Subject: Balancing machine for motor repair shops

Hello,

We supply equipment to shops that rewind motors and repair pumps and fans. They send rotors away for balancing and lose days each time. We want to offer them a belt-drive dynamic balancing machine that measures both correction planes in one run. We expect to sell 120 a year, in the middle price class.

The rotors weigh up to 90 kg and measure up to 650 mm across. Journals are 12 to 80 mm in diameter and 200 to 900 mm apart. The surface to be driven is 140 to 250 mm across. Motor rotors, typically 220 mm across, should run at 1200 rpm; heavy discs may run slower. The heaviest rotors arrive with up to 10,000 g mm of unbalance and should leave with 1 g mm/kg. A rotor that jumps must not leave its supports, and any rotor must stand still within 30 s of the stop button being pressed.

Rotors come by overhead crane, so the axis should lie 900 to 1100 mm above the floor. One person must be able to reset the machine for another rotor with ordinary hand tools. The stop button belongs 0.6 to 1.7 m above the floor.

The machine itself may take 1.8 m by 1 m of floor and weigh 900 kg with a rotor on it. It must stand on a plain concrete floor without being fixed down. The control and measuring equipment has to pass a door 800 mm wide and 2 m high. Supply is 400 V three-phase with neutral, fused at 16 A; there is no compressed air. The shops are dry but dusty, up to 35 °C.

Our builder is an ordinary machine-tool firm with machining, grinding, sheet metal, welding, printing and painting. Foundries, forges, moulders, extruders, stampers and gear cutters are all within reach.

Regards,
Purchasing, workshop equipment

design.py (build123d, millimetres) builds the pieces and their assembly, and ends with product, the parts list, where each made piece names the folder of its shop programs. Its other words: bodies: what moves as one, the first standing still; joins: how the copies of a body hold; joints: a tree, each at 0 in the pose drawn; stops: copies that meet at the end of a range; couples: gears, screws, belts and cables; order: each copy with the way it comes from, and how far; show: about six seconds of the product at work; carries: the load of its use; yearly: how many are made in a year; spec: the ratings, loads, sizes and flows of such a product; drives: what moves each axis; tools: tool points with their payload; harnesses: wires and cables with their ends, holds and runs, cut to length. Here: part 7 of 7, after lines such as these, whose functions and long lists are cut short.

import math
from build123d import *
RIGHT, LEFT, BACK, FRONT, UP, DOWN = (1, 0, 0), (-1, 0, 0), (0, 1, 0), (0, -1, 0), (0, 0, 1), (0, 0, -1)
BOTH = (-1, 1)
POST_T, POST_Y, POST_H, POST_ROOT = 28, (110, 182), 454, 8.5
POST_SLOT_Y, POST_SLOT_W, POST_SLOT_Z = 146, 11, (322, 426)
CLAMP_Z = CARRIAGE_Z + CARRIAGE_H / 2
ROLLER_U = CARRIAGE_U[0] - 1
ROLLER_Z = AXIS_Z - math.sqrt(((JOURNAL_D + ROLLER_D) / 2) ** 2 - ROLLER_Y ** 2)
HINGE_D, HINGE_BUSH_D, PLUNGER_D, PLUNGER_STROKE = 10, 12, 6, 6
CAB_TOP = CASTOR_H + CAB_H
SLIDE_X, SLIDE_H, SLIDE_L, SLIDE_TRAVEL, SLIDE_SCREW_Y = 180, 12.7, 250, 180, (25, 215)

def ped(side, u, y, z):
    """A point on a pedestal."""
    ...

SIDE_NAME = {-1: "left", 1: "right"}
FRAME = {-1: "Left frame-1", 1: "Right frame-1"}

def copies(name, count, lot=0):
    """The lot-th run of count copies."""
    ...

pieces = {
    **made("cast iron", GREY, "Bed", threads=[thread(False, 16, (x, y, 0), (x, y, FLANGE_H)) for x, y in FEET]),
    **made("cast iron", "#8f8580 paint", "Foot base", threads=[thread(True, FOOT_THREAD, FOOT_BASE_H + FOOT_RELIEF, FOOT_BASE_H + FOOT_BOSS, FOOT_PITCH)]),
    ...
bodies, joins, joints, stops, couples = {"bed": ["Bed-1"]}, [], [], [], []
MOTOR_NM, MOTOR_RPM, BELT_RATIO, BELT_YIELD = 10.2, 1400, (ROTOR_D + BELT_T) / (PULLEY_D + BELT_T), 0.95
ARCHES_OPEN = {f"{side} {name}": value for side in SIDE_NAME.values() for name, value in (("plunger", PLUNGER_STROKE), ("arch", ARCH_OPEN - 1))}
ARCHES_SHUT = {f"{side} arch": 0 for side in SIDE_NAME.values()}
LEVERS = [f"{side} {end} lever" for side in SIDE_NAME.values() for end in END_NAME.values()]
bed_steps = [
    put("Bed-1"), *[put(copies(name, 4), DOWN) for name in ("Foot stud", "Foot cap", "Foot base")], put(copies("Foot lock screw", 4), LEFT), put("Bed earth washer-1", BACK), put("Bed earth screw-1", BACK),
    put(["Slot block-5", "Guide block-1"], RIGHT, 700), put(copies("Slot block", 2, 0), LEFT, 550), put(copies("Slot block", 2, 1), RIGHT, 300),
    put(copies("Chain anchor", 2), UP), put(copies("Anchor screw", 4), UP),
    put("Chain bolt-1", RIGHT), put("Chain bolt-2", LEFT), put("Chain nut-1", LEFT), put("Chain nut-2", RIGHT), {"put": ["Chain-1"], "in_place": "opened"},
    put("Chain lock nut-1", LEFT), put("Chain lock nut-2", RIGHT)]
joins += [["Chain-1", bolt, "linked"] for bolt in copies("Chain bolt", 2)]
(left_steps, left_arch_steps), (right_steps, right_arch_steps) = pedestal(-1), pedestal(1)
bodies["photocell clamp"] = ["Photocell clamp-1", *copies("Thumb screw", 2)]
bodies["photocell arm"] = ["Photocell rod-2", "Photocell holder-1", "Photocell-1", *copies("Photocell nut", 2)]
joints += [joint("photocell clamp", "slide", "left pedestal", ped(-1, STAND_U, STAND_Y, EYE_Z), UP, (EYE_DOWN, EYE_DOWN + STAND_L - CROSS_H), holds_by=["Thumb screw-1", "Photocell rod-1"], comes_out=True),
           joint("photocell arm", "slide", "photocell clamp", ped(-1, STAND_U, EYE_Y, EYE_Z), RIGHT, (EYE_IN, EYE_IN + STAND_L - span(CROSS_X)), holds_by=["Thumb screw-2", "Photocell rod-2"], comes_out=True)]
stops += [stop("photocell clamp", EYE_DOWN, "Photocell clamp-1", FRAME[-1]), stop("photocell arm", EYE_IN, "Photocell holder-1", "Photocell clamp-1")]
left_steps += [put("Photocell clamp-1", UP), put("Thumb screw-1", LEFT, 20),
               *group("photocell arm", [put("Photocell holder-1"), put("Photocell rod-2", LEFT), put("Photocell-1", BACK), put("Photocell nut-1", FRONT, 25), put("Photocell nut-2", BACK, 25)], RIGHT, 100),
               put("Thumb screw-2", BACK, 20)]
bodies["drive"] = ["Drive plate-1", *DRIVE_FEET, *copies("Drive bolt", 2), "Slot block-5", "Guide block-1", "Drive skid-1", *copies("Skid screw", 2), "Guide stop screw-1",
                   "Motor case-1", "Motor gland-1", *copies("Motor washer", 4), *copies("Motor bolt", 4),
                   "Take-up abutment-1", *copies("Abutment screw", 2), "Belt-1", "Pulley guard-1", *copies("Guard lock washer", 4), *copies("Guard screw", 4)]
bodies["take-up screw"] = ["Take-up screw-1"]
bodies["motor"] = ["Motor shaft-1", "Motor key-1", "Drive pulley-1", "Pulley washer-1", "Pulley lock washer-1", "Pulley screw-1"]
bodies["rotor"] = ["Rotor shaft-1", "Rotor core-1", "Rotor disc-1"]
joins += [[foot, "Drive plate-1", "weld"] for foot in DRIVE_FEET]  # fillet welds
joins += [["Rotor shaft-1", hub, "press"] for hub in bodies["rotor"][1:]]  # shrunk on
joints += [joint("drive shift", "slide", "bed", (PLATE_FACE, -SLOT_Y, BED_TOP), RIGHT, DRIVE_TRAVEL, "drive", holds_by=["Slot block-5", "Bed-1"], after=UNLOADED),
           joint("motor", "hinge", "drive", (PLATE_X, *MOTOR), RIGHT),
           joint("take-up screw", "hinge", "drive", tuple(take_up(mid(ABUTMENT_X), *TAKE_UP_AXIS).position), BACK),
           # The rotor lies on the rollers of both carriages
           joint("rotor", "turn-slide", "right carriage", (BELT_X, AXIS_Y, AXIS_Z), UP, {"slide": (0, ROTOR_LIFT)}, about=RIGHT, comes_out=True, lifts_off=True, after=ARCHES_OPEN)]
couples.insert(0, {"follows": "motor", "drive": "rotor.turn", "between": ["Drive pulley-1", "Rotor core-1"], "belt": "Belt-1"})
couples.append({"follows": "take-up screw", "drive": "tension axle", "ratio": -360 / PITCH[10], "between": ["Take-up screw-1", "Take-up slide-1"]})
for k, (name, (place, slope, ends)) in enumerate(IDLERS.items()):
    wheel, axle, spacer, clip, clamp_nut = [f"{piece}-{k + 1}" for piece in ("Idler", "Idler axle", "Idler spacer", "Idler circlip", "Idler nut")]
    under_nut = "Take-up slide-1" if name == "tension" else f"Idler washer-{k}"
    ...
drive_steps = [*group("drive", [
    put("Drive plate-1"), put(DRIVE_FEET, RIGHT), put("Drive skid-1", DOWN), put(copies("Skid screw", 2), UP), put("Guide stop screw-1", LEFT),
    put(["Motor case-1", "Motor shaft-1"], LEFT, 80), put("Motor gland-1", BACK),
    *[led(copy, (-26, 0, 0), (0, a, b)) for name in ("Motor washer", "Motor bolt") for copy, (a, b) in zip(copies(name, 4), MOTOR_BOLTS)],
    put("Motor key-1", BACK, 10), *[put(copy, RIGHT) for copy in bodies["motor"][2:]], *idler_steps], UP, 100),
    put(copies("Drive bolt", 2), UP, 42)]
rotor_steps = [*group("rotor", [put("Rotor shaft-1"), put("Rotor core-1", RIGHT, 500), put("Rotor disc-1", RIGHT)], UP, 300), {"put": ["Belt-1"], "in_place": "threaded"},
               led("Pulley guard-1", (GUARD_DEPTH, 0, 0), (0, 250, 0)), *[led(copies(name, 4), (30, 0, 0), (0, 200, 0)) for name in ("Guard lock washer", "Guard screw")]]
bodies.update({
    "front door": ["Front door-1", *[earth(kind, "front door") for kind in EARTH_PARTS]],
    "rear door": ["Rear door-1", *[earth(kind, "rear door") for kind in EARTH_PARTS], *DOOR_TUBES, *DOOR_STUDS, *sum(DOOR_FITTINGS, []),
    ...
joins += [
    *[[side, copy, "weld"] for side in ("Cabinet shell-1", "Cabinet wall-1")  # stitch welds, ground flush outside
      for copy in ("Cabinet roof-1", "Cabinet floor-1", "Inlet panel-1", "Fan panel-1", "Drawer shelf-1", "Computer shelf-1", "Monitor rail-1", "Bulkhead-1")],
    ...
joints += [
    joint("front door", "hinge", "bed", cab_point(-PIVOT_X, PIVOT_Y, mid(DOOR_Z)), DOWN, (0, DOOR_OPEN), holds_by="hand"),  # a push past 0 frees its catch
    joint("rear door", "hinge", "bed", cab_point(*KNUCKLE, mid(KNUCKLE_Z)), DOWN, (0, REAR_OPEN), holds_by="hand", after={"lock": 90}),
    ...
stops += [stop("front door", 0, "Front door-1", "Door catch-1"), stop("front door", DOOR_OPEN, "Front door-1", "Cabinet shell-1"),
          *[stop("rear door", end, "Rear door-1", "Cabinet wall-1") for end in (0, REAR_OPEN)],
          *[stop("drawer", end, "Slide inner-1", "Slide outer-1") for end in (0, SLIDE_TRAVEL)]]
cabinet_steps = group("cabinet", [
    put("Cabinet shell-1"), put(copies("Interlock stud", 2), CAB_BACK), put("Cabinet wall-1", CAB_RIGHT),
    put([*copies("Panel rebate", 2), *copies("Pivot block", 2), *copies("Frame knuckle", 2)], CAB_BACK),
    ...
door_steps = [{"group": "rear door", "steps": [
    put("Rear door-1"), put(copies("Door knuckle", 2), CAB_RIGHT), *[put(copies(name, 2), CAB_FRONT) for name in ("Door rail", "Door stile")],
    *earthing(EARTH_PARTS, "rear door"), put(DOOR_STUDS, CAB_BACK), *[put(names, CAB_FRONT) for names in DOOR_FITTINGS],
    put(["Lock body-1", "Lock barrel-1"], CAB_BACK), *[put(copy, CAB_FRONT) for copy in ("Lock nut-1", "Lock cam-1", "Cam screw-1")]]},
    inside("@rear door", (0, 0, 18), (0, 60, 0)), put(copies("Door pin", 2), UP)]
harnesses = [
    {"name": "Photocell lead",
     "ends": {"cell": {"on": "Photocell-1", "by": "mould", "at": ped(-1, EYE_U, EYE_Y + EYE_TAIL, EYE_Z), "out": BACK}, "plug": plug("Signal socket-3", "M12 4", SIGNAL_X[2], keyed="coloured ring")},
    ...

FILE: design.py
product = {
    "name": "Belt-drive rotor dynamic balancing machine",
    "yearly": 120,
    "pieces": pieces,
    "bodies": bodies,
    "joins": joins,
    "joints": joints,
    "stops": stops,
    "couples": couples,
    "drives": [{"joint": "rotor.turn", "by": ["Motor case-1", "Motor shaft-1"], "rated": MOTOR_NM * BELT_RATIO * BELT_YIELD, "peak": 1.5 * MOTOR_NM * BELT_RATIO * BELT_YIELD,
                "speed": 6 * MOTOR_RPM / BELT_RATIO, "brake": False}],  # at 50 Hz; 80 Hz turns this rotor at 1500 rpm
    "tools": [{"on": f"Roller carriage-{k + 1}", "at": ped(s, ROLLER_U, 0, ROLLER_Z), "payload_kg": 50} for k, s in enumerate(BOTH)],
    "carries": [{"on": copies("Roller", 4), "newtons": 1000}],
    "harnesses": harnesses,
    "order": [*bed_steps, *drive_steps, *left_steps, *right_steps, *rotor_steps, *left_arch_steps, *right_arch_steps, *cabinet_steps, *door_steps],
    "show": [{"move": {**ARCHES_SHUT, **{f"{side} plunger": PLUNGER_STROKE for side in SIDE_NAME.values()}, **dict.fromkeys(LEVERS, 30)}, "seconds": 0.2},
             {"move": {**ARCHES_OPEN, "left traverse": 28, "right traverse": 14, "left lift": -12, "right lift": -12, "tension axle": 20, "drawer": SLIDE_TRAVEL}, "seconds": 1.3},
             {"move": {**ARCHES_SHUT, "left traverse": 0, "right traverse": 0, "left lift": 0, "right lift": 0, "tension axle": 0}, "seconds": 1.3},
             {"move": {"left plunger": 0, "right plunger": 0, **dict.fromkeys(LEVERS, 0), "start button": 4}, "seconds": 0.3},
             {"move": {"start button": 0}, "seconds": 0.1}, {"move": {"run selector": 45}, "seconds": 0.2},
             {"move": {"rotor.turn": 80, "speed knob": 90}, "seconds": 0.4},
             {"move": {"rotor.turn": 1260}, "seconds": 3, "steady": True}],
    "spec": {"grams": 750000,  # an estimate, with the rotor
             "size": [None, None, CAB_TOP], "volts": 400, "watts": 2000, "rpm": 1500,
             "mates": [["Bed-1", "T-slot 14"], ["Drive plate-1", "IEC 90 B5 bell"], ["Monitor rail-1", "VESA 100"], ["Switch panel-1", "22 hole"]],
             "work": [{"drive": "motor", "by": "motor", "out": "rotor.turn", "travel": 360 / BELT_RATIO, "newtons": 8600, "rated": 1000 * MOTOR_NM},  # 0.55 kg m2 to 1500 rpm in 10 s
                      *[{"drive": f"{side} lift nut", "by": "hand", "out": f"{side} lift", "travel": 90, "newtons": 600} for side in SIDE_NAME.values()]],  # a carriage and half the rotor
             "loads": [*[{"on": FRAME[s], "newtons": 500, "way": BACK, "at": ped(s, POST_T, POST_SLOT_Y, CLAMP_Z)} for s in BOTH],  # 20,000 g mm at 1500 rpm
                       {"on": "Idler-1", "newtons": 400, "way": BACK}]},  # both strands of the belt
}
